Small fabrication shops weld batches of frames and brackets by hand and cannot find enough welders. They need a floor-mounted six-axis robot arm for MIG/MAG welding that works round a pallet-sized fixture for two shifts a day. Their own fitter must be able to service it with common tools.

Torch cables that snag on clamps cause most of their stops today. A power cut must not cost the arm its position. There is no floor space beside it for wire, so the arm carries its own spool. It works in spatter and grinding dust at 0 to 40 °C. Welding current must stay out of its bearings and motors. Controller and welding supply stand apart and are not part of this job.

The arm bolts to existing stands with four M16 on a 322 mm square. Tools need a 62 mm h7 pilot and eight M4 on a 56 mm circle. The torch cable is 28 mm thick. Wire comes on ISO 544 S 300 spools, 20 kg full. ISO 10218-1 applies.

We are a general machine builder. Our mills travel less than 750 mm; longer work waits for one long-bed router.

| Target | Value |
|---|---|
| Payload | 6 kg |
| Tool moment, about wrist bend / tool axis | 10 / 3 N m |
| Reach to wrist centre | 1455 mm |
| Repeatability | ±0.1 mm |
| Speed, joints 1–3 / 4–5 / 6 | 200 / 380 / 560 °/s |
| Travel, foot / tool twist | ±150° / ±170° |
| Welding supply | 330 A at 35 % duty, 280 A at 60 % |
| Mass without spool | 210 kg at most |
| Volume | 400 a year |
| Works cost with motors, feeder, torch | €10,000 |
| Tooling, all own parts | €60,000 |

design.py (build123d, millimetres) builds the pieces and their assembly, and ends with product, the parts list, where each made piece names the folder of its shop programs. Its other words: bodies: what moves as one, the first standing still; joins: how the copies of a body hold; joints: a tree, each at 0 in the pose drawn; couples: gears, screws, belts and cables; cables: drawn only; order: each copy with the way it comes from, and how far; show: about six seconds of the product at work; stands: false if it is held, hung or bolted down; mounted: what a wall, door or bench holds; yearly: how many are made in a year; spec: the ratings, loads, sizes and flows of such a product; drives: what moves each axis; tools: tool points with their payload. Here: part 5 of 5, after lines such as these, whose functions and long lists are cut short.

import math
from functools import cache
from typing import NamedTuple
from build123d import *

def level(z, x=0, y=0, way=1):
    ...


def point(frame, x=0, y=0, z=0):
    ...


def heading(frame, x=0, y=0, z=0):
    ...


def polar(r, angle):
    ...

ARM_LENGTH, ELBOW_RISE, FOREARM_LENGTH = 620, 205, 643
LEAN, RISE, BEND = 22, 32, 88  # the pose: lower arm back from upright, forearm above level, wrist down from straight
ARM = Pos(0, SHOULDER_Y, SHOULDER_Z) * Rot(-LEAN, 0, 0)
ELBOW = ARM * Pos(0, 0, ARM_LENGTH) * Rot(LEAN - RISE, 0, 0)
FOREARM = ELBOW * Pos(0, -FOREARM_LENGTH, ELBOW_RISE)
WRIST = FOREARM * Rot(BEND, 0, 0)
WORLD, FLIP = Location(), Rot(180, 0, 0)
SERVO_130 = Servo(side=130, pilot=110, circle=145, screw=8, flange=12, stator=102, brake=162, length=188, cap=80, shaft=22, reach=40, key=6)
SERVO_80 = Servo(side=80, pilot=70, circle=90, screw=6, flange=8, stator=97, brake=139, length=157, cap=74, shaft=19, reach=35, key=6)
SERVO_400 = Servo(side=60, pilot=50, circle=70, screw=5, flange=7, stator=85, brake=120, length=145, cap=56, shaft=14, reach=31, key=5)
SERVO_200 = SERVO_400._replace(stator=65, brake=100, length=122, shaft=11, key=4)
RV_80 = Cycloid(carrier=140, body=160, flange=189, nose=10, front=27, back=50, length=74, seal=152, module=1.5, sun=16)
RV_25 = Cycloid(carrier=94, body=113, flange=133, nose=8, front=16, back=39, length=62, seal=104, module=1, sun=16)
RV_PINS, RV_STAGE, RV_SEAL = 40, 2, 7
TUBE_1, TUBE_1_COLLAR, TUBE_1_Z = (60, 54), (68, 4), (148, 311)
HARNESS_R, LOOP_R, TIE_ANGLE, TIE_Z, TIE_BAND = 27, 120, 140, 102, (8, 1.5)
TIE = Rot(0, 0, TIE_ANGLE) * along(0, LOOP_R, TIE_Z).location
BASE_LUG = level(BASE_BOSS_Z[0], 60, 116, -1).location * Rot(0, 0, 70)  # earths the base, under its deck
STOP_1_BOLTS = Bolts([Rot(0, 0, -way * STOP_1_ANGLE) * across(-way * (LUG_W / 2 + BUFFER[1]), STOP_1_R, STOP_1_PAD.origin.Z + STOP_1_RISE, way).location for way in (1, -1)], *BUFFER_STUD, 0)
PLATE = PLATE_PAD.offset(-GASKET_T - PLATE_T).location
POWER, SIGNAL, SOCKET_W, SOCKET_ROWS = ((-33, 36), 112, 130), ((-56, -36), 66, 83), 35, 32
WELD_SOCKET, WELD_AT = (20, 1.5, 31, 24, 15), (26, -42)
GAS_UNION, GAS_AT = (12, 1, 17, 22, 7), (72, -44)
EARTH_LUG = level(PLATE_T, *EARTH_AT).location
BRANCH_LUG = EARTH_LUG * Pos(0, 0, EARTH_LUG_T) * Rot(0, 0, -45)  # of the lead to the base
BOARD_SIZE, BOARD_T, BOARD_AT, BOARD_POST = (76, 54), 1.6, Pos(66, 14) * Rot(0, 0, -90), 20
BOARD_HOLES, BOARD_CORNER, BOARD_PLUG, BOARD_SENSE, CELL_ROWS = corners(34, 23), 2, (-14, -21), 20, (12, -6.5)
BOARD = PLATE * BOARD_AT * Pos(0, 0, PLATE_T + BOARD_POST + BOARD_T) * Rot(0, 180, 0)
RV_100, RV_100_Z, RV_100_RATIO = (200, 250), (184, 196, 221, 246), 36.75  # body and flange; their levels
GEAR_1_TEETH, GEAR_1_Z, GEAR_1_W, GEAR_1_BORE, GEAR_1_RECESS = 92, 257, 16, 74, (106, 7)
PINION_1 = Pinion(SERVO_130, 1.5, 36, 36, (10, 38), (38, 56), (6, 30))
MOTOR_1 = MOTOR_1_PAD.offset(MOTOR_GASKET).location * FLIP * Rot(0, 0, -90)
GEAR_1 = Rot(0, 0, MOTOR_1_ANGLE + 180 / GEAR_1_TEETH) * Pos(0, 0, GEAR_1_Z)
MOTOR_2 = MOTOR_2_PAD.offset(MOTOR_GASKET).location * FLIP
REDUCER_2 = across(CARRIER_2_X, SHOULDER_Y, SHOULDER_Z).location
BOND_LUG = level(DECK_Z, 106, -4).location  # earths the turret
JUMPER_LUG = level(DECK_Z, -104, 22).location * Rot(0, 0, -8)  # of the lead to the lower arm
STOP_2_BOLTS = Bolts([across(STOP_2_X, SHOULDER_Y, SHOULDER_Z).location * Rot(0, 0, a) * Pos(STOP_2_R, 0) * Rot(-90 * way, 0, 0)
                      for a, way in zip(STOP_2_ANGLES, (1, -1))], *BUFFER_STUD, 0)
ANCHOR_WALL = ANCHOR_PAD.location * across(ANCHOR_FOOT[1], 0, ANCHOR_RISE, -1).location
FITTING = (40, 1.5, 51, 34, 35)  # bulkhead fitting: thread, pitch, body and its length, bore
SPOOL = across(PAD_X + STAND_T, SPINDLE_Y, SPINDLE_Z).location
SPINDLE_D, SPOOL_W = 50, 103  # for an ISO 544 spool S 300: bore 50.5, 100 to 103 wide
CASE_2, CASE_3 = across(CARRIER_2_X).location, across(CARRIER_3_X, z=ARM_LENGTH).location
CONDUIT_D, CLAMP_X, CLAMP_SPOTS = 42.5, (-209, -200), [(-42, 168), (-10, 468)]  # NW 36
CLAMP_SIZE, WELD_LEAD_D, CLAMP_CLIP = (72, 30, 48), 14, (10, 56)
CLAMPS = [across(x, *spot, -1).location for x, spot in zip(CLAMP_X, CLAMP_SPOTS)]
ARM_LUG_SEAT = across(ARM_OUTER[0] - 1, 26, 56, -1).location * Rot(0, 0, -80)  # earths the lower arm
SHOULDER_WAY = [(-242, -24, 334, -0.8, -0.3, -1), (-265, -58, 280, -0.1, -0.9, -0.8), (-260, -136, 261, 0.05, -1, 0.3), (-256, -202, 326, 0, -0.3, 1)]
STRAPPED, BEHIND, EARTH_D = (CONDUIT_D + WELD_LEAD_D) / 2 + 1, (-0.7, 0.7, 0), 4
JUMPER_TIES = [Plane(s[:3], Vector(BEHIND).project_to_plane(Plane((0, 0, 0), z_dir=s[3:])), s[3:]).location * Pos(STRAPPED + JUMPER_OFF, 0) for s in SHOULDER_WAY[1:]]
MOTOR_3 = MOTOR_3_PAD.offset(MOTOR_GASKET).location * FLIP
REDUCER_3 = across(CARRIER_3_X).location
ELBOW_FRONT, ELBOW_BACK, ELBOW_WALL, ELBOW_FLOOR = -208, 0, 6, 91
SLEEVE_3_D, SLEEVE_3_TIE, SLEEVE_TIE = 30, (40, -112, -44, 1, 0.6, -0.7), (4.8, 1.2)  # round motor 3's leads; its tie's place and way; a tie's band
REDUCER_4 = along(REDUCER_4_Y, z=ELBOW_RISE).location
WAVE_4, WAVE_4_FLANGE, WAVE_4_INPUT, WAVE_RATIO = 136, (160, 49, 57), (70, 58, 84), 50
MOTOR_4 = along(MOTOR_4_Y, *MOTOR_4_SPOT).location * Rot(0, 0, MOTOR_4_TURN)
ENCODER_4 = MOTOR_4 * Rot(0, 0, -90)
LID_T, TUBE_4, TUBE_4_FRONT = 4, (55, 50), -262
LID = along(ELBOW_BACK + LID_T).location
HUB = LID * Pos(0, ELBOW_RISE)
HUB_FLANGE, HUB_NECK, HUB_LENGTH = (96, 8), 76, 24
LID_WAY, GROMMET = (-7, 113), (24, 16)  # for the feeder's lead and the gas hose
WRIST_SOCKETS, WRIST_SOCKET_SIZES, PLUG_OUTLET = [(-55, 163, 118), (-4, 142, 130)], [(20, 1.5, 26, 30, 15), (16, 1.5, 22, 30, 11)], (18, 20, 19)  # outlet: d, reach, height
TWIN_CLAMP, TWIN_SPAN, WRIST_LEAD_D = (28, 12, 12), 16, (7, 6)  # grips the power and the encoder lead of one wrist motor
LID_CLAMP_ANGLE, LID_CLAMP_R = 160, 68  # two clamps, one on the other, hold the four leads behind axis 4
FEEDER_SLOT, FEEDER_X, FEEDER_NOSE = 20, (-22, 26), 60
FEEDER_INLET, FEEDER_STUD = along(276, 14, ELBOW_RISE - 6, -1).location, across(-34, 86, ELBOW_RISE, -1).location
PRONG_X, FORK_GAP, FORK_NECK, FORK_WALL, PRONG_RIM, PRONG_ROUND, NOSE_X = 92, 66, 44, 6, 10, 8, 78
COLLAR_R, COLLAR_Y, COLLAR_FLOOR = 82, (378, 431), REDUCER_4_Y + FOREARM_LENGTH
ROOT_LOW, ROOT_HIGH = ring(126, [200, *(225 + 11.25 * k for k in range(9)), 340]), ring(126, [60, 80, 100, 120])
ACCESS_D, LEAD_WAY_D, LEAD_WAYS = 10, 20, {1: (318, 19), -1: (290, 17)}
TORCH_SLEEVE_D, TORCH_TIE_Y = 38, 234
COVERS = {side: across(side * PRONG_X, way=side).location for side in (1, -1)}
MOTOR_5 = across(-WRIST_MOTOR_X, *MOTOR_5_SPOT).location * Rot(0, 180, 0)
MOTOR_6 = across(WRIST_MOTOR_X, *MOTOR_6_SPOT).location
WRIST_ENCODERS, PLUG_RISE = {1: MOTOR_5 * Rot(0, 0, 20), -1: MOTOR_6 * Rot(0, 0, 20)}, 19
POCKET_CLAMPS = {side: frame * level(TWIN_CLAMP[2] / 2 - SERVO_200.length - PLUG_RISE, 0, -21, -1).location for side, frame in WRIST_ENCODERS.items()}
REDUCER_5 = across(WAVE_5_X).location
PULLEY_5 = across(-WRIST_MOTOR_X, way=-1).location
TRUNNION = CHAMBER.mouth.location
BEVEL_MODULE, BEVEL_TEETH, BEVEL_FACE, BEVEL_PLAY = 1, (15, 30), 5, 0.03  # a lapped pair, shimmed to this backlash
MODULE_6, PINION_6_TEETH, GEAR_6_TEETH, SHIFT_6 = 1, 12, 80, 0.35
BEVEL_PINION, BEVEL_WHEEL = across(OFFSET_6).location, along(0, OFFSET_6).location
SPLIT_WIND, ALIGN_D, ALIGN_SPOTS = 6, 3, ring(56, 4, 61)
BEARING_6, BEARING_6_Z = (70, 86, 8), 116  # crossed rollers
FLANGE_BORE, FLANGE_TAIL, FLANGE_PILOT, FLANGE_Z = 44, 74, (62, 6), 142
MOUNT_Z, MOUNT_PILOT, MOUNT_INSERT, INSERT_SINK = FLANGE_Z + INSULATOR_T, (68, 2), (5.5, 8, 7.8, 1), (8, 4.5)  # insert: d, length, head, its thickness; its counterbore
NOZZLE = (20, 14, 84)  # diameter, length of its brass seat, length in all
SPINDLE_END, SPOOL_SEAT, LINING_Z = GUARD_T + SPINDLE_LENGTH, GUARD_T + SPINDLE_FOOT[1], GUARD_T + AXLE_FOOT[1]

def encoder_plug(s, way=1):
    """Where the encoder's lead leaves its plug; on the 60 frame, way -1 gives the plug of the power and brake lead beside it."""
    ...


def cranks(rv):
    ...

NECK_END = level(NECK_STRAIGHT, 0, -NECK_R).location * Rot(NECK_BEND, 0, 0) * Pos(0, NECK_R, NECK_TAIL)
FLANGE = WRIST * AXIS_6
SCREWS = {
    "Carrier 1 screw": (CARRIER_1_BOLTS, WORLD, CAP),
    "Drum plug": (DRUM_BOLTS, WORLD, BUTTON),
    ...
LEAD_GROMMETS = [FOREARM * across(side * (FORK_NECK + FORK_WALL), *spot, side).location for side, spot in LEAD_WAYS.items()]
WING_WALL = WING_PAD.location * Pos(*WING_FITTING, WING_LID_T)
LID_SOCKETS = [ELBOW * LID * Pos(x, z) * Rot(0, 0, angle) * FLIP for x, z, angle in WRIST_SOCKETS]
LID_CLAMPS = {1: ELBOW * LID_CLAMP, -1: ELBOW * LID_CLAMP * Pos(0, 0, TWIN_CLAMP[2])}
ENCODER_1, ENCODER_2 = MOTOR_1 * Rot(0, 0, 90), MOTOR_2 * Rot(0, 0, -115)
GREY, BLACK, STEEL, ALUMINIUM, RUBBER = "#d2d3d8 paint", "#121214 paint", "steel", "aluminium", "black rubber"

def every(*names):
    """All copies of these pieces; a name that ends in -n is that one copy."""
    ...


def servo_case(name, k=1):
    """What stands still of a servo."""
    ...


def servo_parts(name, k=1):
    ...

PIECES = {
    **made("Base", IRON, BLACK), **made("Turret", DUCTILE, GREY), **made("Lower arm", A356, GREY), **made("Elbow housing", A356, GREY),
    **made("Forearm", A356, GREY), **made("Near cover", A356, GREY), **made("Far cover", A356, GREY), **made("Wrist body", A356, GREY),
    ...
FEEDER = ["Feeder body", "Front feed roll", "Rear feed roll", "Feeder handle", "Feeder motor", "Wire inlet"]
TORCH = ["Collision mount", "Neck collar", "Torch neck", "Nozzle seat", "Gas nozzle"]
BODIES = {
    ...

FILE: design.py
    "elbow": every("Elbow housing", "Reducer 3 carrier", "Clamp ring", "Carrier 3 screw", *servo_case("Motor 3"), "Motor 3 screw", "Oil seal 4", "Reducer 4 case", "Case 4 screw",
                   "Carrier 3 O-ring", "Carrier 3 dowel", "Grease plug 3", "Motor 3 gasket",
                   *servo_case("Motor 4"), "Motor 4 plate", "Motor 4 screw", "Plate 4 screw", "Belt 4", "Elbow lid", "Grommet", "Wrist socket", "Wrist socket nut", "Lid hub", "Guard tube 4",
                   "Hub screw", "Lid screw", "Side lid", "Side lid screw", "Conduit fitting-2", "Fitting nut-2", "Feeder shelf", "Shelf screw", *FEEDER,
                   "Wrist signal socket", "Wrist signal nut", "Lead clamp-1", "Lead clamp-2", "Lid clamp screw", "Tube set screw", "Belt hatch", "Hatch screw",
                   "Feeder insulator", "Backing plate", "Feeder bush", "Feeder washer", "Feeder screw", "Motor sleeve tie"),
    "rotor 3": every("Motor 3 rotor", "Pinion 3", "Pinion 3 screw"),
    "crank 3a": ["Reducer 3 crank-1"], "crank 3b": ["Reducer 3 crank-2"],
    "rotor 4": every("Motor 4 rotor", "Motor 4 pulley", "Motor 4 set screw"),
    "input 4": every("Reducer 4 input", "Drive sleeve", "Sleeve screw"),
    "forearm": every("Forearm", "Reducer 4 output", "Root screw", "Access plug", *servo_case("Small"), *servo_case("Small", 2), "Wrist motor plate-1", "Wrist motor plate-2",
                     "Motor 5 screw", "Motor 6 screw", "Plate 5 screw", "Plate 6 screw", "Belt 5", "Belt 6", "Reducer 5 case", "Case 5 screw", "Pivot bearing outer",
                     "Lead grommet", "Lead clamp-3", "Lead clamp-4", "Pocket clamp screw", "Near cover", "Far cover", "Near cover screw", "Far cover screw", "Torch sleeve tie"),
    "rotor 5": every("Small rotor-1", "Motor 5 pulley", "Motor 5 set screw"),
    "input 5": every("Reducer 5 input", "Pulley 5", "Pulley 5 set screw"),
    "rotor 6": every("Small rotor-2", "Motor 6 pulley", "Motor 6 set screw"),
    "wrist": every("Wrist body", "Reducer 5 output", "Clamp disc", "Output 5 screw", "Sealing cap 6", "Trunnion", "Trunnion screw", "Pivot bearing inner",
                   "Bevel bearing outer-1", "Bevel bearing outer-2", "Pinion bearing outer-1", "Pinion bearing outer-2", "Bearing spacer", "Mesh shim", "Bearing keeper",
                   "Keeper screw", "Bevel oil seal", "Bevel grease plug", "Rear oil seal 6", "Pinion needle bearing", "Wrist dowel",
                   "Grease plug 6", "Wrist O-ring", "Bearing plate", "Bearing plate screw", "Flange bearing outer", "Retaining ring", "Front oil seal 6", "Retainer screw"),
    "bevel shaft": every("Bevel shaft", "Bevel pinion", "Bevel pinion set screw", "Bevel bearing inner-1", "Bevel bearing inner-2", "Pulley 6", "Pulley spacer", "Pulley key", "Pulley 6 set screw"),
    "pinion shaft": every("Pinion shaft", "Bevel wheel", "Bevel wheel set screw", "Pinion bearing inner-1", "Pinion bearing inner-2"),
    "flange": every("Flange", "Flange bearing inner", "Flange gear", "Flange gear screw", "Split gear", "Split gear spring", "Snap ring",
                    "Aligning hole plug", "Tool pin", "Insulating flange", "Mount insert", "Mount pin", "Tool screw", *TORCH, "Mount screw"),
}

PRESSED = [("Oil seal 1-1", "Turret-1"), ("Oil seal 2-1", "Reducer 2 case-1"), ("Oil seal 3-1", "Reducer 3 case-1"), ("Oil seal 4-1", "Elbow housing-1"),
           ("Rear oil seal 6-1", "Wrist body-1"), ("Front oil seal 6-1", "Retaining ring-1"), ("Sealing cap 2-1", "Lower arm-1"), ("Sealing cap 3-1", "Lower arm-1"),
           ("Sealing cap 6-1", "Wrist body-1"), ("Bevel oil seal-1", "Trunnion-1"), ("Pivot bearing inner-1", "Trunnion-1"),
           ("Flange bearing inner-1", "Flange-1"), ("Tool pin-1", "Flange-1"),
           *((f"Carrier {axis} dowel-{k}", f"Reducer {axis} carrier-1") for axis in (2, 3) for k in (1, 2)),
           *((f"{name} bearing inner-{k}", f"{name} shaft-1") for k in (1, 2) for name in ("Bevel", "Pinion")),
           ("Pinion needle bearing-1", "Bearing plate-1"), ("Wrist dowel-1", "Wrist body-1"), ("Mount pin-1", "Insulating flange-1")]
# Seals, caps and pins are drawn at their seats' size; they get their grip from their catalogue's oversize
# The glue is retaining compound, or epoxy on the inserts; flange sealant closes the wrist's small joint faces and the belt covers
JOINS = [*([*pair, "press"] for pair in PRESSED), *([copy, "Insulating flange-1", "glue"] for copy in every("Mount insert")),
         ["Bevel pinion-1", "Bevel shaft-1", "glue"], ["Bevel wheel-1", "Pinion shaft-1", "glue"], ["Cable tie-1", "Harness bracket-1", "tie"], ["Snap ring-1", "Flange-1", "snap"],
         ["Hand nut cap-1", "Hand nut-1", "snap"],
         *([copy, "Elbow lid-1", "snap"] for copy in every("Grommet")), *([copy, "Forearm-1", "snap"] for copy in every("Access plug", "Lead grommet"))]


def hinge(name, on, moves, frame, axis, span=None):
    return {"name": name, "type": "hinge", "on": on, "moves": moves, "at": point(frame), "axis": heading(frame, *axis), **({"range": span} if span else {})}


def shaft(name, on, frame, axis=(0, 0, 1)):
    return hinge(name, on, name, frame, axis)


X, Y, Z = (1, 0, 0), (0, 1, 0), (0, 0, 1)
BACK = (0, 0, -1)
# Ranges from upright arm, level forearm and straight wrist; forward and down count as positive
# They are the controller's limits; axes 1 and 2 meet their buffers about 2 degrees beyond them
RANGE_1, RANGE_2, RANGE_3, RANGE_4, RANGE_5, RANGE_6 = (-168, 168), (-85, 135), (-150, 78), (-190, 190), (-110, 130), (-190, 190)
JOINTS = [
    hinge("axis 1", "base", "turret", Pos(0, 0, RV_100_Z[1]), Z, list(RANGE_1)),
    hinge("axis 2", "turret", "lower arm", REDUCER_2, Z, [a + LEAN for a in RANGE_2]),
    hinge("axis 3", "lower arm", "elbow", ELBOW * REDUCER_3, Z, [a + RISE - LEAN for a in RANGE_3]),
    hinge("axis 4", "elbow", "forearm", ELBOW * REDUCER_4, Z, list(RANGE_4)),
    hinge("axis 5", "forearm", "wrist", FOREARM, X, [a - BEND for a in RANGE_5]),
    hinge("axis 6", "wrist", "flange", FLANGE * Pos(0, 0, BEARING_6_Z), Z, list(RANGE_6)),
    shaft("input 1", "turret", GEAR_1), shaft("rotor 1", "turret", MOTOR_1, BACK), shaft("rotor 2", "turret", MOTOR_2, BACK),
    *(shaft(f"crank 2{k}", "turret", REDUCER_2 * place) for k, place in zip("ab", cranks(RV_80))),
    *(shaft(f"crank 3{k}", "elbow", ELBOW * REDUCER_3 * place) for k, place in zip("ab", cranks(RV_25))),
    shaft("rotor 3", "elbow", ELBOW * MOTOR_3, BACK), shaft("input 4", "elbow", ELBOW * REDUCER_4), shaft("rotor 4", "elbow", ELBOW * MOTOR_4),
    shaft("input 5", "forearm", FOREARM * REDUCER_5), shaft("rotor 5", "forearm", FOREARM * MOTOR_5, BACK), shaft("rotor 6", "forearm", FOREARM * MOTOR_6),
    shaft("bevel shaft", "wrist", WRIST * BEVEL_PINION), shaft("pinion shaft", "wrist", WRIST * BEVEL_WHEEL),
    shaft("spool hub", "turret", SPOOL) | {"holds_by": ["Friction washer-1", "Spindle-1"]},
]


def couple(follows, drive, between, **words):
    return {"follows": follows, "drive": drive, "between": list(between), **words}


COUPLES = [
    couple("input 1", "axis 1", ("Reducer 1 input-1", "Reducer 1 carrier-1"), ratio=-RV_100_RATIO, unit=True),
    couple("rotor 1", "input 1", ("Pinion 1-1", "Centre gear-1"), ratio=-GEAR_1_TEETH / PINION_1.teeth),
    *(couple(f"crank {axis}{k}", f"axis {axis}", (f"Reducer {axis} crank-{n}", f"Reducer {axis} case-1"), ratio=way * RV_PINS, unit=True)
      for axis, way in ((2, 1), (3, -1)) for n, k in ((1, "a"), (2, "b"))),
    *(couple(f"rotor {axis}", f"crank {axis}a", (f"Pinion {axis}-1", f"Reducer {axis} crank-1"), ratio=-RV_STAGE) for axis in (2, 3)),
    *(couple(f"input {axis}", f"axis {axis}", (f"Reducer {axis} input-1", f"Reducer {axis} output-1"), ratio=-WAVE_RATIO, unit=True) for axis in (4, 5)),
    couple("rotor 4", "input 4", ("Motor 4 pulley-1", "Drive sleeve-1"), belt="Belt 4-1"),
    couple("rotor 5", "input 5", ("Motor 5 pulley-1", "Pulley 5-1"), belt="Belt 5-1"),
    couple("pinion shaft", "axis 6", ("Pinion shaft-1", "Flange gear-1"), ratio=-GEAR_6_TEETH / PINION_6_TEETH),
    couple("bevel shaft", "pinion shaft", ("Bevel pinion-1", "Bevel wheel-1"), ratio=-BEVEL_TEETH[1] / BEVEL_TEETH[0]),
    # Bending axis 5 also turns this belt, and the controller makes up for it; the couple leaves that out
    couple("rotor 6", "bevel shaft", ("Motor 6 pulley-1", "Pulley 6-1"), belt="Belt 6-1"),
]

# Motor torque times ratio (94, 80, 80, 75, 80, 40) times efficiency, held to what each reducer, and the gears of axis 6, bear
DRIVES = [{"joint": f"axis {axis}", "by": [f"{name} stator-{k}", f"{name} rotor-{k}"], "rated": rated, "peak": peak, "speed": speed, "brake": True, **({"with": "axis 5"} if axis == 6 else {})}
          for axis, name, k, rated, peak, speed in ((1, "Large", 1, 610, 1800, 230), (2, "Large", 2, 600, 1500, 230), (3, "Motor 3", 1, 200, 600, 230),
                                                    (4, "Motor 4", 1, 62, 180, 430), (5, "Small", 1, 33, 70, 430), (6, "Small", 2, 12, 24, 630))]


def first(*names):
    return {"put": every(*names)}


def put(names, frame, way, travel, **words):
    """Brings pieces, or a group marked @, to their place from that way in a frame."""
    names = [names] if isinstance(names, str) else names
    return {"put": names if names[0][0] == "@" else every(*names), "from": heading(frame, *way), "travel": travel, **words}


def fasten(*names, reach=2):
    """Runs in the screws of these joints; reach is how deep they lie."""
    steps = []
    for name in names:
        joint, frame, _ = SCREWS[name]
        ways = {}
        for copy, place in zip(every(name), joint.places):
            ways.setdefault(tuple(heading(frame * place, *Z)), []).append(copy)
        steps += [{"put": copies, "from": list(way), "travel": joint.length + reach} for way, copies in ways.items()]
    return steps


def group(name, *steps):
    return {"group": name, "steps": list(steps)}


def pinion_drive(axis, parts, gasket, frame):
    """A motor gets its gasket and pinion on the bench, and goes in with them."""
    return [group(f"motor {axis}", first(*parts), put(gasket, frame, Z, 45), put(f"Pinion {axis}", frame, Z, 40), *fasten(f"Pinion {axis} screw")),
            put(f"@motor {axis}", frame, BACK, 90), *fasten(f"Motor {axis} screw")]


def belt_drive(axis, parts, plate, frame, way, travel, reach=2):
    """A motor gets its plate and pulley on the bench, and goes in with them."""
    return [group(f"motor {axis}", first(*parts), put(plate, frame, Z, 40), *fasten(f"Motor {axis} screw", reach=140), put(f"Motor {axis} pulley", frame, Z, 25), *fasten(f"Motor {axis} set screw")),
            put(f"@motor {axis}", frame, way, travel), *fasten(f"Plate {axis} screw", reach=reach)]


def cycloid(axis, frame):
    """A reducer gets its seals and is screwed to the lower arm."""
    return [put(f"Sealing cap {axis}", frame, Z, 40),
            group(f"reducer {axis}", first(f"Reducer {axis} case", f"Reducer {axis} carrier", f"Reducer {axis} crank-1", f"Reducer {axis} crank-2"),
                  put(f"Oil seal {axis}", frame, Z, 25), put(f"Carrier {axis} dowel", frame, Z, 15), {"put": [f"O-ring {axis}-1"], "in_place": "opened"}),
            put(f"@reducer {axis}", frame, Z, 35), *fasten(f"Case {axis} screw")]


def rings(name, k=1):
    return [f"{name} inner-{k}", f"{name} outer-{k}"]


ORDER = [
    first("Base"), put("Harness bracket", WORLD, BACK, 160), put("Earth lug-4", WORLD, BACK, 160), *fasten("Harness screw", "Base earth screw"),
    put("Guard tube 1", WORLD, Z, 40), {"put": ["Tube O-ring-1"], "in_place": "opened"},
    put("Stop block", WORLD, Z, 10), *fasten("Stop screw", "Drum plug"), put("Buffer-1", STOP_1_BOLTS.places[0], Z, 10), put("Buffer-2", STOP_1_BOLTS.places[1], Z, 10),
    group("turret", first("Turret"), put("Oil seal 1", WORLD, BACK, 100),
          group("reducer 1", first("Reducer 1 case", "Reducer 1 carrier", "Reducer 1 input"), {"put": ["O-ring 1-1"], "in_place": "opened"},
                put("Centre gear", WORLD, Z, 10), *fasten("Centre gear screw")),
          put("@reducer 1", WORLD, BACK, 90), *fasten("Case 1 screw", "Grease plug 1", "Grease plug 2", "Key way plug"),
          put("Carrier 2 O-ring", REDUCER_2, BACK, 60), put(["Earth lug-2", "Earth lug-5"], WORLD, Z, 10), *fasten("Bond screw"),
          put("Buffer-3", STOP_2_BOLTS.places[0], Z, 10), put("Buffer-4", STOP_2_BOLTS.places[1], Z, 10)),
    put("@turret", WORLD, Z, 140), *fasten("Carrier 1 screw"), *pinion_drive(1, servo_parts("Large"), "Large gasket-1", MOTOR_1),
    group("lower arm", first("Lower arm"), put("Earth lug-6", ARM * ARM_LUG_SEAT, Z, 10), *fasten("Arm plug", "Grease outlet plug", "Arm earth screw"),
          *cycloid(2, REDUCER_2), *cycloid(3, ARM * CASE_3)),
    put("@lower arm", REDUCER_2, BACK, 60), *fasten("Carrier 2 screw"), *pinion_drive(2, servo_parts("Large", 2), "Large gasket-2", MOTOR_2),
    group("elbow", first("Elbow housing"), put("Carrier 3 O-ring", ELBOW * REDUCER_3, BACK, 10), *fasten("Grease plug 3"), put("Oil seal 4", ELBOW * REDUCER_4, Z, 20),
          put(["Reducer 4 case", "Reducer 4 input", "Reducer 4 output"], ELBOW * REDUCER_4, Z, 60), *fasten("Case 4 screw"),
          put("Drive sleeve", ELBOW, Y, 180), *fasten("Sleeve screw"),
          *belt_drive(4, servo_parts("Motor 4"), "Motor 4 plate", ELBOW * MOTOR_4, BACK, 190, 150), {"put": ["Belt 4-1"], "in_place": "threaded"},
          group("lid", first("Elbow lid"), put("Grommet", ELBOW, Y, 10), put("Lid hub", ELBOW, Y, 35), *fasten("Hub screw"), put("Guard tube 4", ELBOW, Y, 280), *fasten("Tube set screw"),
                put(["Wrist socket", "Wrist signal socket"], ELBOW, Y, 15), put(["Wrist socket nut", "Wrist signal nut"], ELBOW * LID, Z, 15)),
          put("@lid", ELBOW, Y, 270), *fasten("Lid screw"), put("Belt hatch", ELBOW, Y, 10), *fasten("Hatch screw")),
    put("@elbow", ELBOW, X, 30), put("Clamp ring", ELBOW, X, 90), *fasten("Carrier 3 screw"), *pinion_drive(3, servo_parts("Motor 3"), "Motor 3 gasket", ELBOW * MOTOR_3),
    group("forearm", first("Forearm"), *(put(copy, place, Z, 50) for copy, place in zip(every("Lead grommet"), LEAD_GROMMETS)),
          group("wrist", first("Wrist body"), put("Rear oil seal 6", FLANGE, Z, 45), *fasten("Grease plug 6", "Bevel grease plug"), put("Mesh shim", FLANGE, Z, 90), put("Wrist dowel", FLANGE, Z, 10)),
          put("@wrist", FLANGE, Z, 130), put(["Reducer 5 case", "Reducer 5 input", "Reducer 5 output"], FOREARM * REDUCER_5, BACK, 50), *fasten("Case 5 screw"),
          {"put": ["Clamp disc-1"], "path": [heading(WRIST, x=12), heading(WRIST, z=130)]}, *fasten("Output 5 screw"), put("Sealing cap 6", WRIST, X, 70),
          {"put": ["Bevel wheel-1"], "path": [heading(WRIST, y=6), heading(WRIST, x=70)]},
          group("pinion shaft", first("Pinion shaft"), put(rings("Pinion bearing", 2), FLANGE, BACK, 80), put("Bearing spacer", FLANGE, BACK, 75), put(rings("Pinion bearing"), FLANGE, BACK, 32)),
          put("@pinion shaft", FLANGE, Z, 115), put("Bearing keeper", FLANGE, Z, 40), *fasten("Keeper screw", "Bevel wheel set screw"),
          # on the bench each bearing is pressed on by its inner ring, with the trunnion backed at its collar and the shaft at its nose; the outer rings only slide
          group("trunnion", first("Trunnion"), put(rings("Pivot bearing"), WRIST * TRUNNION, BACK, 20), put("Bevel oil seal", WRIST * TRUNNION, Z, 15),
                group("bevel shaft", first("Bevel shaft"), put(rings("Bevel bearing"), WRIST * TRUNNION, Z, 35), put("Bevel pinion", WRIST * TRUNNION, BACK, 20), *fasten("Bevel pinion set screw")),
                put("@bevel shaft", WRIST * TRUNNION, BACK, 50), put(rings("Bevel bearing", 2), WRIST * TRUNNION, Z, 18), put("Pulley spacer", WRIST * TRUNNION, Z, 12),
                put("Pulley key", WRIST * BEVEL_PINION, X, 8)),
          put("@trunnion", WRIST, X, 65), *fasten("Trunnion screw"), put("Pulley 6", WRIST, X, 25), put("Pulley 5", FOREARM * PULLEY_5, Z, 25), *fasten("Pulley 6 set screw", "Pulley 5 set screw"),
          group("flange", first("Flange"), put(rings("Flange bearing"), FLANGE, BACK, 55),
                group("bearing plate", first("Bearing plate"), put("Pinion needle bearing", FLANGE, BACK, 10)),
                put("@bearing plate", FLANGE, BACK, 55), put("Flange gear", FLANGE, BACK, 45), *fasten("Flange gear screw"), put("Split gear spring", FLANGE, BACK, 30),
                # laid on the free springs and wound up; the aligning pin holds it from here on
                put("Split gear", FLANGE, BACK, 30, turn={"at": point(FLANGE), "axis": heading(FLANGE, *Z), "angle": SPLIT_WIND}), put("Snap ring", FLANGE, BACK, 25),
                put("Retaining ring", FLANGE, Z, 22), *fasten("Retainer screw"), put("Front oil seal 6", FLANGE, Z, 15), put("Tool pin", FLANGE, Z, 12),
                {"put": ["Wrist O-ring-1"], "in_place": "opened"}),
          # the flange is rocked into mesh; then the aligning pin is drawn and its hole plugged
          put("@flange", FLANGE, Z, 50), *fasten("Bearing plate screw", "Aligning hole plug")),
    put("@forearm", ELBOW * REDUCER_4, Z, 30),
    {"put": every("Root screw")[:len(ROOT_LOW)], "path": [heading(FOREARM, y=-30), heading(FOREARM, z=-100)]},
    {"put": every("Root screw")[len(ROOT_LOW):], "path": [heading(FOREARM, y=-190), heading(FOREARM, z=100)]}, put("Access plug", ELBOW * REDUCER_4, Z, 12),
    *belt_drive(5, servo_parts("Small"), "Wrist motor plate-1", FOREARM * MOTOR_5, Z, 150), *belt_drive(6, servo_parts("Small", 2), "Wrist motor plate-2", FOREARM * MOTOR_6, Z, 150),
    put("Lead clamp-3", FOREARM * POCKET_CLAMPS[1], Z, 50), put("Lead clamp-4", FOREARM * POCKET_CLAMPS[-1], Z, 50), *fasten("Pocket clamp screw"),
    {"put": ["Belt 5-1", "Belt 6-1"], "in_place": "threaded"},
    put("Near cover", FOREARM * COVERS[1], Z, 25), put("Far cover", FOREARM * COVERS[-1], Z, 25), *fasten("Near cover screw", "Far cover screw"),
    group("insulator", first("Insulating flange"), put("Mount insert", FLANGE, BACK, 15), put("Mount pin", FLANGE, Z, 10)),
    put("@insulator", FLANGE, Z, 15), *fasten("Tool screw"), put(TORCH, FLANGE, Z, 20), *fasten("Mount screw", reach=130),
    group("side lid", first("Side lid"), put("Conduit fitting-2", ELBOW * WING_WALL, Z, 15), put("Fitting nut-2", ELBOW * WING_WALL, BACK, 15)),
    put("@side lid", ELBOW * WING_WALL, Z, 15), *fasten("Side lid screw"),
    put("Conduit bracket", WORLD, Z, 10), *fasten("Bracket screw"), put("Conduit fitting-1", ANCHOR_WALL, Z, 15), put("Fitting nut-1", ANCHOR_WALL, BACK, 15),
    put("Conduit clamp", ARM * CLAMPS[0], Z, 10), *fasten("Clamp screw"),
    put("Feeder shelf", ELBOW, Y, 60), *fasten("Shelf screw"), put("Lead clamp-1", ELBOW, Y, 10), put("Lead clamp-2", ELBOW, Y, 10), *fasten("Lid clamp screw"),
    put("Feeder insulator-1", ELBOW, Z, 10), put(FEEDER, ELBOW, Z, 20), put("Feeder insulator-2", ELBOW, BACK, 10), put("Feeder bush", ELBOW, BACK, 20),
    put("Backing plate", ELBOW, BACK, 10), put("Feeder washer", ELBOW, BACK, 5), *fasten("Feeder screw"),
    group("spool holder", first("Spool stand"), put("Spool guard", SPOOL, Z, 10), put("Spool axle", SPOOL, Z, 125), *fasten("Spindle screw"),
          *(put(name, SPOOL, Z, 125) for name in ("Friction washer", "Spindle", "Brake washer", "Brake spring", "Axle washer", "Brake nut", "Hand nut", "Hand nut cap"))),
    put("@spool holder", SPOOL, Z, 10), put("Stand collar", SPOOL, Z, 10), *fasten("Stand screw"),
    group("connector plate", first("Connector plate"), put(["Socket", "Signal socket"], PLATE, BACK, 15), *fasten("Socket screw"), put(["Welding socket", "Gas union"], PLATE, BACK, 15),
          put(["Welding socket nut", "Gas union nut"], PLATE, Z, 15), put("Earth washer", PLATE, BACK, 5), *fasten("Earth screw"),
          put("Earth lug-1", PLATE, Z, 15), put("Earth lug-3", PLATE, Z, 15), put("Earth nut", PLATE, Z, 15),
          put("Board post", PLATE, Z, 5), put("Battery board", PLATE, Z, 5), *fasten("Board screw")),
    put("Plate gasket", PLATE, BACK, 5), put("@connector plate", PLATE, BACK, 30), *fasten("Plate screw"), {"put": ["Cable tie-1"], "in_place": "tied"},
    put("Door gasket", PLATE, BACK, 35), put("Battery door", PLATE, BACK, 35), *fasten("Door screw"),
    {"put": every("Motor sleeve tie", "Torch sleeve tie", "Jumper tie"), "in_place": "tied"},
]


def pose(seconds, *angles, **words):
    return {"move": {f"axis {k + 1}": a for k, a in enumerate(angles)}, "seconds": seconds, **words}


SHOW = [pose(1.6, -35, 50, 5, 25, -35, -100), pose(0.7, -35, 56, 10, 25, -42, -100), pose(2.4, 35, 56, 10, -25, -42, 100, steady=True), pose(0.6, 35, 45, 0, -25, -30, 100), pose(1.3, 0, 0, 0, 0, 0, 0)]

# ---------------------------------------------------------------- Cables


def via(body, frame, *stations):
    """Stations (x, y, z, dx, dy, dz) of a cable on one body."""
    return [(body, Vector(point(frame, *s[:3])), Vector(heading(frame, *s[3:])).normalized()) for s in stations]


def into(body, plug):
    """The last station of a cable: the mouth of its plug."""
    return via(body, plug, (0, 0, 0, *BACK))

def beside(route, u, v):
    """The way of one strand of a bundle that starts upright; it keeps its place (u, v) round the bundle's middle."""
    side, strand = Vector(u, v), []
    for (body, spot, ahead), (_, _, before) in zip(route, route[:1] + route):
        side -= (before + ahead) * side.dot(ahead) / (1 + before.dot(ahead))
        strand.append((body, spot + side, ahead))
    return strand


def alongside(route, distance, way):
    """The way of a lead that is strapped to one side of a conduit."""
    return [(body, spot + (Vector(way) - ahead * ahead.dot(Vector(way))).normalized() * distance, ahead) for body, spot, ahead in route]


def backward(route):
    return [(body, spot, -ahead) for body, spot, ahead in route[::-1]]


def cable(d, route, finish=RUBBER):
    return {"d": d, "finish": finish, "through": [[body, [round(c, 2) for c in spot], [round(c, 4) for c in ahead]] for body, spot, ahead in route]}


def on_loop(angle, z, rise):
    return via("base", Rot(0, 0, angle), (LOOP_R, 0, z, 0, -1, rise))


# From the guard tube down and round the drum to the tie. With the tube, 0.95 m of harness is free to twist: 180 degrees a metre
LOOP = (via("base", WORLD, (0, 0, TUBE_1_Z[0] + 4, *BACK), (45, 30, 82, 1, 0.17, -0.36)) + on_loop(-32, 34, -0.1) + on_loop(-100, 46, 0.15) + on_loop(-160, 78, 0.25)
        + via("base", TIE, (0, 0, 0, *Z)))


def riser(start, x, y):
    """From the connector plate round the loop, and up through the guard tube at a place in it."""
    return start + backward(beside(LOOP, x, y)) + via("turret", WORLD, (x, y, TUBE_1_Z[1] + 2, *Z))


def pin(socket, u, v=0):
    return via("base", PLATE, (socket[0] + u, socket[1] + v, 12, *Z))


CORE, STRAND_R = (-10, 3), 11  # the upper arm's bundle in the guard tube; seven leads lie round the thickest
CLAMP_EYE = CONDUIT_D / 2 + 1


def clamped(k, u, height):
    return via("lower arm", ARM * CLAMPS[k], (u, 15, height, 0, -1, 0), (u, -15, height, 0, -1, 0))


SHOULDER_LOOP = via("turret", WORLD, *SHOULDER_WAY) + via("lower arm", ARM, (-238, -16, 30, 0.1, -0.1, 1))
ARM_RUN = via("lower arm", ARM, (-226, -14, 320, 0, 0.1, 1))
ELBOW_LOOP = via("lower arm", ARM, (-220, 16, 585, -0.1, 0.1, 1)) + via("elbow", ELBOW, (-265, -40, 58, -0.8, -1, 0.7), (-259, -129, 122, 1, -1, 0.8))
CONDUIT = (via("turret", ANCHOR_WALL, (0, 0, 10, *Z), (0, 0, FITTING[3], *Z)) + SHOULDER_LOOP + clamped(0, 0, CLAMP_EYE) + ARM_RUN + clamped(1, 0, CLAMP_EYE)
           + ELBOW_LOOP + via("elbow", ELBOW * WING_WALL, (0, 0, FITTING[3], *BACK), (0, 0, 10, *BACK)))
TRUNK = (via("turret", WORLD, (*CORE, TUBE_1_Z[1] + 2, *Z), (-62, -20, 360, -1, -0.1, 0))
         + via("turret", ANCHOR_WALL, (0, 0, -14, *Z)) + CONDUIT + via("elbow", ELBOW * WING_WALL, (0, 0, -22, *BACK)))


def upper(start, place=None):
    """From the connector plate through axes 1, 2 and 3 into the elbow, in the bundle's middle or at one of seven places round it."""
    u, v = (0, 0) if place is None else polar(STRAND_R, 360 * place / 7)
    return riser(start, CORE[0] + u, CORE[1] + v)[:-1] + beside(TRUNK, u, v)


# The welding lead runs in free air, strapped behind the conduit, and along the elbow's far side to the feeder's stud
WELD_LEAD = (riser(pin(WELD_AT, 0), -2, -19) + via("turret", WORLD, (-34, -32, 374, -0.8, -0.1, 0.6), (-150, -12, 402, -1, 0.35, 0))
             + alongside(SHOULDER_LOOP, STRAPPED, BEHIND) + clamped(0, *CLAMP_CLIP) + alongside(ARM_RUN, STRAPPED, BEHIND) + clamped(1, *CLAMP_CLIP)
             + alongside(ELBOW_LOOP, STRAPPED, BEHIND) + via("elbow", ELBOW, (-176, -90, 196, 0.5, 1, 0.1), (-124, 40, 205, 0.6, 1, 0)) + into("elbow", ELBOW * FEEDER_STUD))


def through_lid(u):
    """Along the elbow's floor, and out through the grommet."""
    x, z = LID_WAY[0] + u, LID_WAY[1]
    return via("elbow", ELBOW, (x - 10, -88, z + 14, 0.3, 1, -0.3), (x, ELBOW_BACK - 12, z, *Y), (x, ELBOW_BACK + 12, z, *Y))


def to_socket(k):
    x, z, _ = WRIST_SOCKETS[k]
    return via("elbow", ELBOW, (-56 + 20 * k, -112, 154 - 2 * k, 0.2 + 0.4 * k, 1, 0.1 - 0.1 * k)) + via("elbow", LID_SOCKETS[k], (0, 0, -12, *Z))


def round_axis_4(angle, r, y, inward=0.0, rise=0.0):
    """A station of the loop behind the lid."""
    return via("elbow", ELBOW * HUB * Rot(0, 0, angle), (r, 0, ELBOW_BACK + LID_T - y, -inward, -1, -rise))


# How far and at what angle each motor's loop swings out behind the lid, and where each wrist lead rounds the torch cable's sleeve
WRIST_LOOP_R, WRIST_LOOP_AT = 82, {1: 55, -1: -42}
ROUND_SLEEVE = {1: [(22, 329, -7, 0.2, -1, 1.3), (22.5, 340, -5, 0.1, -1, 0.8)], -1: [(-19, 358, -12, -0.15, -1, -0.1), (-23.5, 302, -9, -0.2, -1, 1.4)]}


def wrist_lead(side, k):
    """From the power plug (0) or the signal plug (1) through the lid's clamp, in a free loop round the torch cable and beside it through axis 4,
    through the fork's wall and the pocket's clamp to a wrist motor."""
    way, (y, height) = 1 - 2 * k, LEAD_WAYS[side]
    angle, lane, eye, gate = side * 47 - 15 * way - 90, way * TWIN_SPAN / 2, TWIN_CLAMP[2] / 2, y - 3.4 * side * way
    (x, z), deck = polar(20, angle), 50 - 4 * side
    gripped = lambda body, frame, ahead: via(body, frame, *((lane, end * ahead * TWIN_CLAMP[1] / 2, eye, 0, ahead, 0) for end in (-1, 1)))
    return (via("elbow", LID_SOCKETS[k], (PLUG_OUTLET[1], 0, PLUG_OUTLET[2] - 3.6 * side, *X)) + gripped("elbow", LID_CLAMPS[side], 1)
            + round_axis_4(95, LID_CLAMP_R + 4 + lane, deck - 9 - 2 * side, rise=0.2) + round_axis_4(WRIST_LOOP_AT[side], WRIST_LOOP_R + lane, deck)
            + round_axis_4(angle + 39, 50 + lane / 2, deck, 1.5)
            + via("elbow", ELBOW, (x, ELBOW_BACK + LID_T + HUB_FLANGE[1] - 2, ELBOW_RISE + z, 0, -1, 0))
            + via("forearm", FOREARM, (x, COLLAR_Y[0], z, 0, -1, 0), ROUND_SLEEVE[side][k], (side * (FORK_NECK + 2), gate, height - 1.5, side, 0, 0.3))
            + gripped("forearm", FOREARM * POCKET_CLAMPS[side], -1) + into("forearm", FOREARM * WRIST_ENCODERS[side] * encoder_plug(SERVO_200, -way)))


def lug_end(body, lug):
    return via(body, lug, (-20, 0, 3.2, -1, 0, 0))


def in_sleeve(way):
    return [(body, spot + Vector(5 * way, 0, 0), ahead) for body, spot, ahead in SLEEVE_3]


# The elbow plug can be turned: on motor 1 it points to the flange, on motor 2 to the tail
POWER_PLUG_1, POWER_PLUG_2 = (level(z - SERVO_130.stator, 0, SERVO_130.side / 2 + 26, way).location for z, way in ((39, 1), (-24, -1)))
SLEEVE_3 = via("elbow", ELBOW, (-6, -100, 38, 0, -0.7, -0.7), (-1, -124, 0, 0.4, -0.2, -1), SLEEVE_3_TIE, (82, -62, -74, 0.6, 0.9, -0.7))
# The torch cable is 3 mm longer than the straight wrist needs. As the wrist bends it bows out between the cheeks: R 100 as drawn, R 88 at 130 degrees
TORCH_CABLE_D, TORCH_BOW = 28, (213, 98, 36.5, 60)  # where it leaves axis 4; its crown's place and height; where it joins axis 6
TORCH_CABLE = (via("elbow", ELBOW, (0, FEEDER_NOSE, ELBOW_RISE, 0, -1, 0), (0, TUBE_4_FRONT, ELBOW_RISE, 0, -1, 0))
               + via("forearm", FOREARM, (0, TORCH_BOW[0], 0, 0, -1, 0), (0, sum(TORCH_BOW[:2]) / 2, TORCH_BOW[2] / 2, 0, -1, 0.7), (0, *TORCH_BOW[1:3], 0, -1, 0))
               + via("wrist", FLANGE, (0, 0, TORCH_BOW[3], *Z)) + via("flange", FLANGE, (0, 0, MOUNT_Z + 30, *Z)))
# Supply, all from the cabinets through the connector plate:
# - 320 V DC link, 6 kW, behind the cabinet's breaker: six servo drives; the two-channel stop button drops their contactors, and with them the brakes
# - 24 V, 8 A, fused: six brakes (0.9 A for motors 1 and 2, 0.4 A for the others), wire feeder (3.5 A), gas valve (0.3 A), crash switch
# - 5 V, 1.5 A: six encoders on RS-485 pairs; 3.6 V from the battery board keeps their count when it is off
# - welding supply, 31 V, 330 A at 35 % duty or 280 A at 60 % (217 A rms): welding socket, 50 mm2 lead (275 A in free air), torch cable; the work's return goes straight to the supply
# Power socket: drives 1 and 2 (33 A peak) and 3 (17 A) on the nine 40 A contacts; drives 4 (8 A), 5 and 6 (5 A) on nine of the twelve 16 A contacts;
#   six brakes, six thermal protectors and their three returns on 15 of the 17 small contacts
# Signal socket: six encoders (24 contacts); feeder, tachometer, gas valve and the crash switch, which goes to the stop circuit (8); cell voltage (2); 34 of 42.
#   The board's six battery pairs join the encoders' leads behind it
# Each motor has a power lead (phases, earth, brake and protector: 2.5 mm2 for motors 1 and 2, 1.5 for 3, 0.75 for 4, 0.5 for 5 and 6) and a screened encoder lead.
#   Motors 5 and 6 share one of each as far as the elbow's lid, where their own four leads plug in. These are torsion cables for 360 degrees a metre;
#   0.6 m or more lies free between their clamps, so that axis 4 twists them 310 at most
# Earth, 4 mm2: the stud on the plate to the power socket, the base and the turret, and a jumper along the conduit from the turret to the lower arm;
#   each motor's lead has an earth core, which earths the link that it is screwed to. Spool, feeder and torch are insulated from the arm
# Gas: union, 6 mm hose, the feeder's valve, torch cable, neck, nozzle. The spool and its wire hose are the user's to fit
CABLES = [
    cable(12, riser(pin(POWER[0], 44), 13, 13) + via("turret", WORLD, (52, 52, 360, 0.5, 1, 0.05), (52, 140, 330, -0.4, 1, -0.1), (-22, 190, 328, -1, -0.1, 0.1)) + into("turret", MOTOR_1 * POWER_PLUG_1)),
    cable(6, riser(pin(SIGNAL[0], 24, 6), 2, 21.5) + via("turret", WORLD, (52, 28, 376, 1, 0.4, 0.3), (130, 130, 430, 0.1, 0.5, 1), (75, 138, 486, -1, -0.45, 0))
          + into("turret", ENCODER_1 * encoder_plug(SERVO_130))),
    cable(12, riser(pin(POWER[0], 26), 14, -10) + via("turret", WORLD, (54, -16, 356, 1, -0.1, 0), (122, -30, 338, 1, -0.7, -0.2), (163, -120, 345, 0, -1, 0.1)) + into("turret", MOTOR_2 * POWER_PLUG_2)),
    cable(38, via("turret", WORLD, (134, -38, 332, 0.3, -1, 0), (158, -120, 344, 0, -1, 0.15), (144, -160, 350, -0.8, -1, 0.1)), "black fabric"),
    cable(6, riser(pin(SIGNAL[0], 24, -6), 21, 1.5) + via("turret", WORLD, (52, 2, 344, *X), (148, -22, 400, 0.3, -0.2, 1), (166, -68, 481, 0.3, -1, 0))
          + into("turret", ENCODER_2 * encoder_plug(SERVO_130))),
    cable(CONDUIT_D, CONDUIT, "black plastic"),
    cable(9, upper(pin(POWER[0], 8), 0) + via("elbow", ELBOW, (-34, -104, 108, 0.6, 0.5, -1)) + in_sleeve(-1)
          + via("elbow", ELBOW, (90, -41, -97, 0.5, 0.9, -0.8), (112, -1, -74, *Z))),
    cable(6, upper(pin(SIGNAL[0], 12, 6), 1) + via("elbow", ELBOW, (-22, -102, 112, 0.6, 0.5, -1)) + in_sleeve(1)
          + via("elbow", ELBOW, (98, -48, -114, 0.2, 0.1, -1), (116, -30, -139, 1, 0.8, 0), (141, -8, -106, 0.4, 0.3, 1)) + into("elbow", ELBOW * MOTOR_3 * encoder_plug(SERVO_80)), "dark grey rubber"),
    cable(22, SLEEVE_3[:2], "black fabric"), cable(SLEEVE_3_D, SLEEVE_3[1:], "black fabric"),
    cable(8, upper(pin(POWER[0], -10), 2) + via("elbow", ELBOW, (-30, -146, 146, 1, 0.3, 0.2), (38, -104, 172, 0.6, 1, 0.6), (54, -45, 196, *Y))
          + into("elbow", ELBOW * ENCODER_4 * encoder_plug(SERVO_400, -1))),
    cable(6, upper(pin(SIGNAL[0], 12, -6), 3) + via("elbow", ELBOW, (-40, -126, 168, 1, 0.6, -0.2), (16, -62, 158, 0.3, 1, 0)) + into("elbow", ELBOW * ENCODER_4 * encoder_plug(SERVO_400))),
    cable(10, upper(pin(POWER[0], -28)) + to_socket(0)),
    cable(8, upper(pin(SIGNAL[0], -2), 4) + to_socket(1)),
    *(cable(d, wrist_lead(side, k)) for side in (1, -1) for k, d in enumerate(WRIST_LEAD_D)),
    cable(7, upper(pin(SIGNAL[0], -16), 5) + through_lid(-3.5) + via("elbow", ELBOW, (-60, 96, 130, -0.6, 1, 0.3), (-80, 164, 160, *Y))),
    cable(6, upper(pin(GAS_AT, 0), 6) + through_lid(3.5) + via("elbow", ELBOW, (4, 56, 124, 0, 1, 0.2), (4, 98, 134, *Y)), "blue rubber"),
    cable(WELD_LEAD_D, WELD_LEAD),
    cable(TORCH_CABLE_D, TORCH_CABLE),
    cable(TORCH_SLEEVE_D, via("forearm", FOREARM, *((0, y, 0, 0, -1, 0) for y in (350, TORCH_TIE_Y, TORCH_BOW[0] + 10))), "black fabric"),
    cable(3, via("base", BOARD, (*BOARD_PLUG, BOARD_T + 6, *Z)) + via("base", PLATE, (38, -8, 7, -1, -1.1, 0), (4, -28, 28, -1, -0.5, 0.3), (SIGNAL[0][0] + 29, SIGNAL[0][1] - 8, 12, *BACK)), "red rubber"),
    cable(3, via("base", BOARD, (BOARD_SENSE, BOARD_PLUG[1], BOARD_T + 6, *Z))
          + via("base", PLATE, (40, 24, 7, -0.5, -1, 0), (6, -18, 30, -1, -0.8, 0.2), (SIGNAL[0][0] + 29, SIGNAL[0][1], 12, *BACK)), "red rubber"),
    cable(EARTH_D, lug_end("base", PLATE * EARTH_LUG) + via("base", PLATE, (-50, 4, 28, -1, 0.4, 0.2), (POWER[0][0] - 48, POWER[0][1] - 8, 12, *BACK)), "green rubber"),
    cable(EARTH_D, riser(lug_end("base", PLATE * EARTH_LUG), 10, -21) + via("turret", WORLD, (30, -22, 336, 1, 0.2, 0), (56, -8, 318, 1, 0.4, -0.9)) + backward(lug_end("turret", BOND_LUG)), "green rubber"),
    cable(EARTH_D, lug_end("base", PLATE * BRANCH_LUG) + via("base", PLATE, (-6, 19, 25, 0.1, 0, 1), (24, 26, 54, 1, 0.6, 0.7)) + backward(lug_end("base", BASE_LUG)), "green rubber"),
    cable(EARTH_D, lug_end("turret", JUMPER_LUG) + via("turret", WORLD, (-204, 32, 334, -1, 0, 0.3)) + [via("turret", tie, (0, 0, 0, *Z))[0] for tie in JUMPER_TIES]
          + via("lower arm", ARM, (-256, 25, -26, 0.8, 0.4, 1)) + backward(lug_end("lower arm", ARM * ARM_LUG_SEAT)), "green rubber"),
]

product = {
    "name": "Six-axis arc welding robot",
    "yearly": 400,
    "pieces": PIECES,
    "bodies": BODIES,
    "joins": JOINS,
    "joints": JOINTS,
    "couples": COUPLES,
    "drives": DRIVES,
    "tools": [{"on": "Flange-1", "at": point(FLANGE, z=FLANGE_Z), "payload_kg": 6}],
    "cables": CABLES,
    "order": ORDER,
    "show": SHOW,
    "stands": False,
    "mounted": ["Base-1"],
    "spec": {"grams": 168000, "mates": [["Flange-1", "PCD 56"]],
             # the gas's way from the torch cable's end to the arc
             "flows": [{"of": "argon", "bar": 0.05, "in": point(FLANGE, z=MOUNT_Z + 34), "out": point(FLANGE * NECK_END, x=4.8, z=NOZZLE[2] - 6), "bore": 2}],
             "loads": [{"on": "Spindle-1", "newtons": 200, "way": [0, 0, -1], "at": point(SPOOL, z=SPOOL_SEAT + SPOOL_W / 2)}]},  # a full spool
}
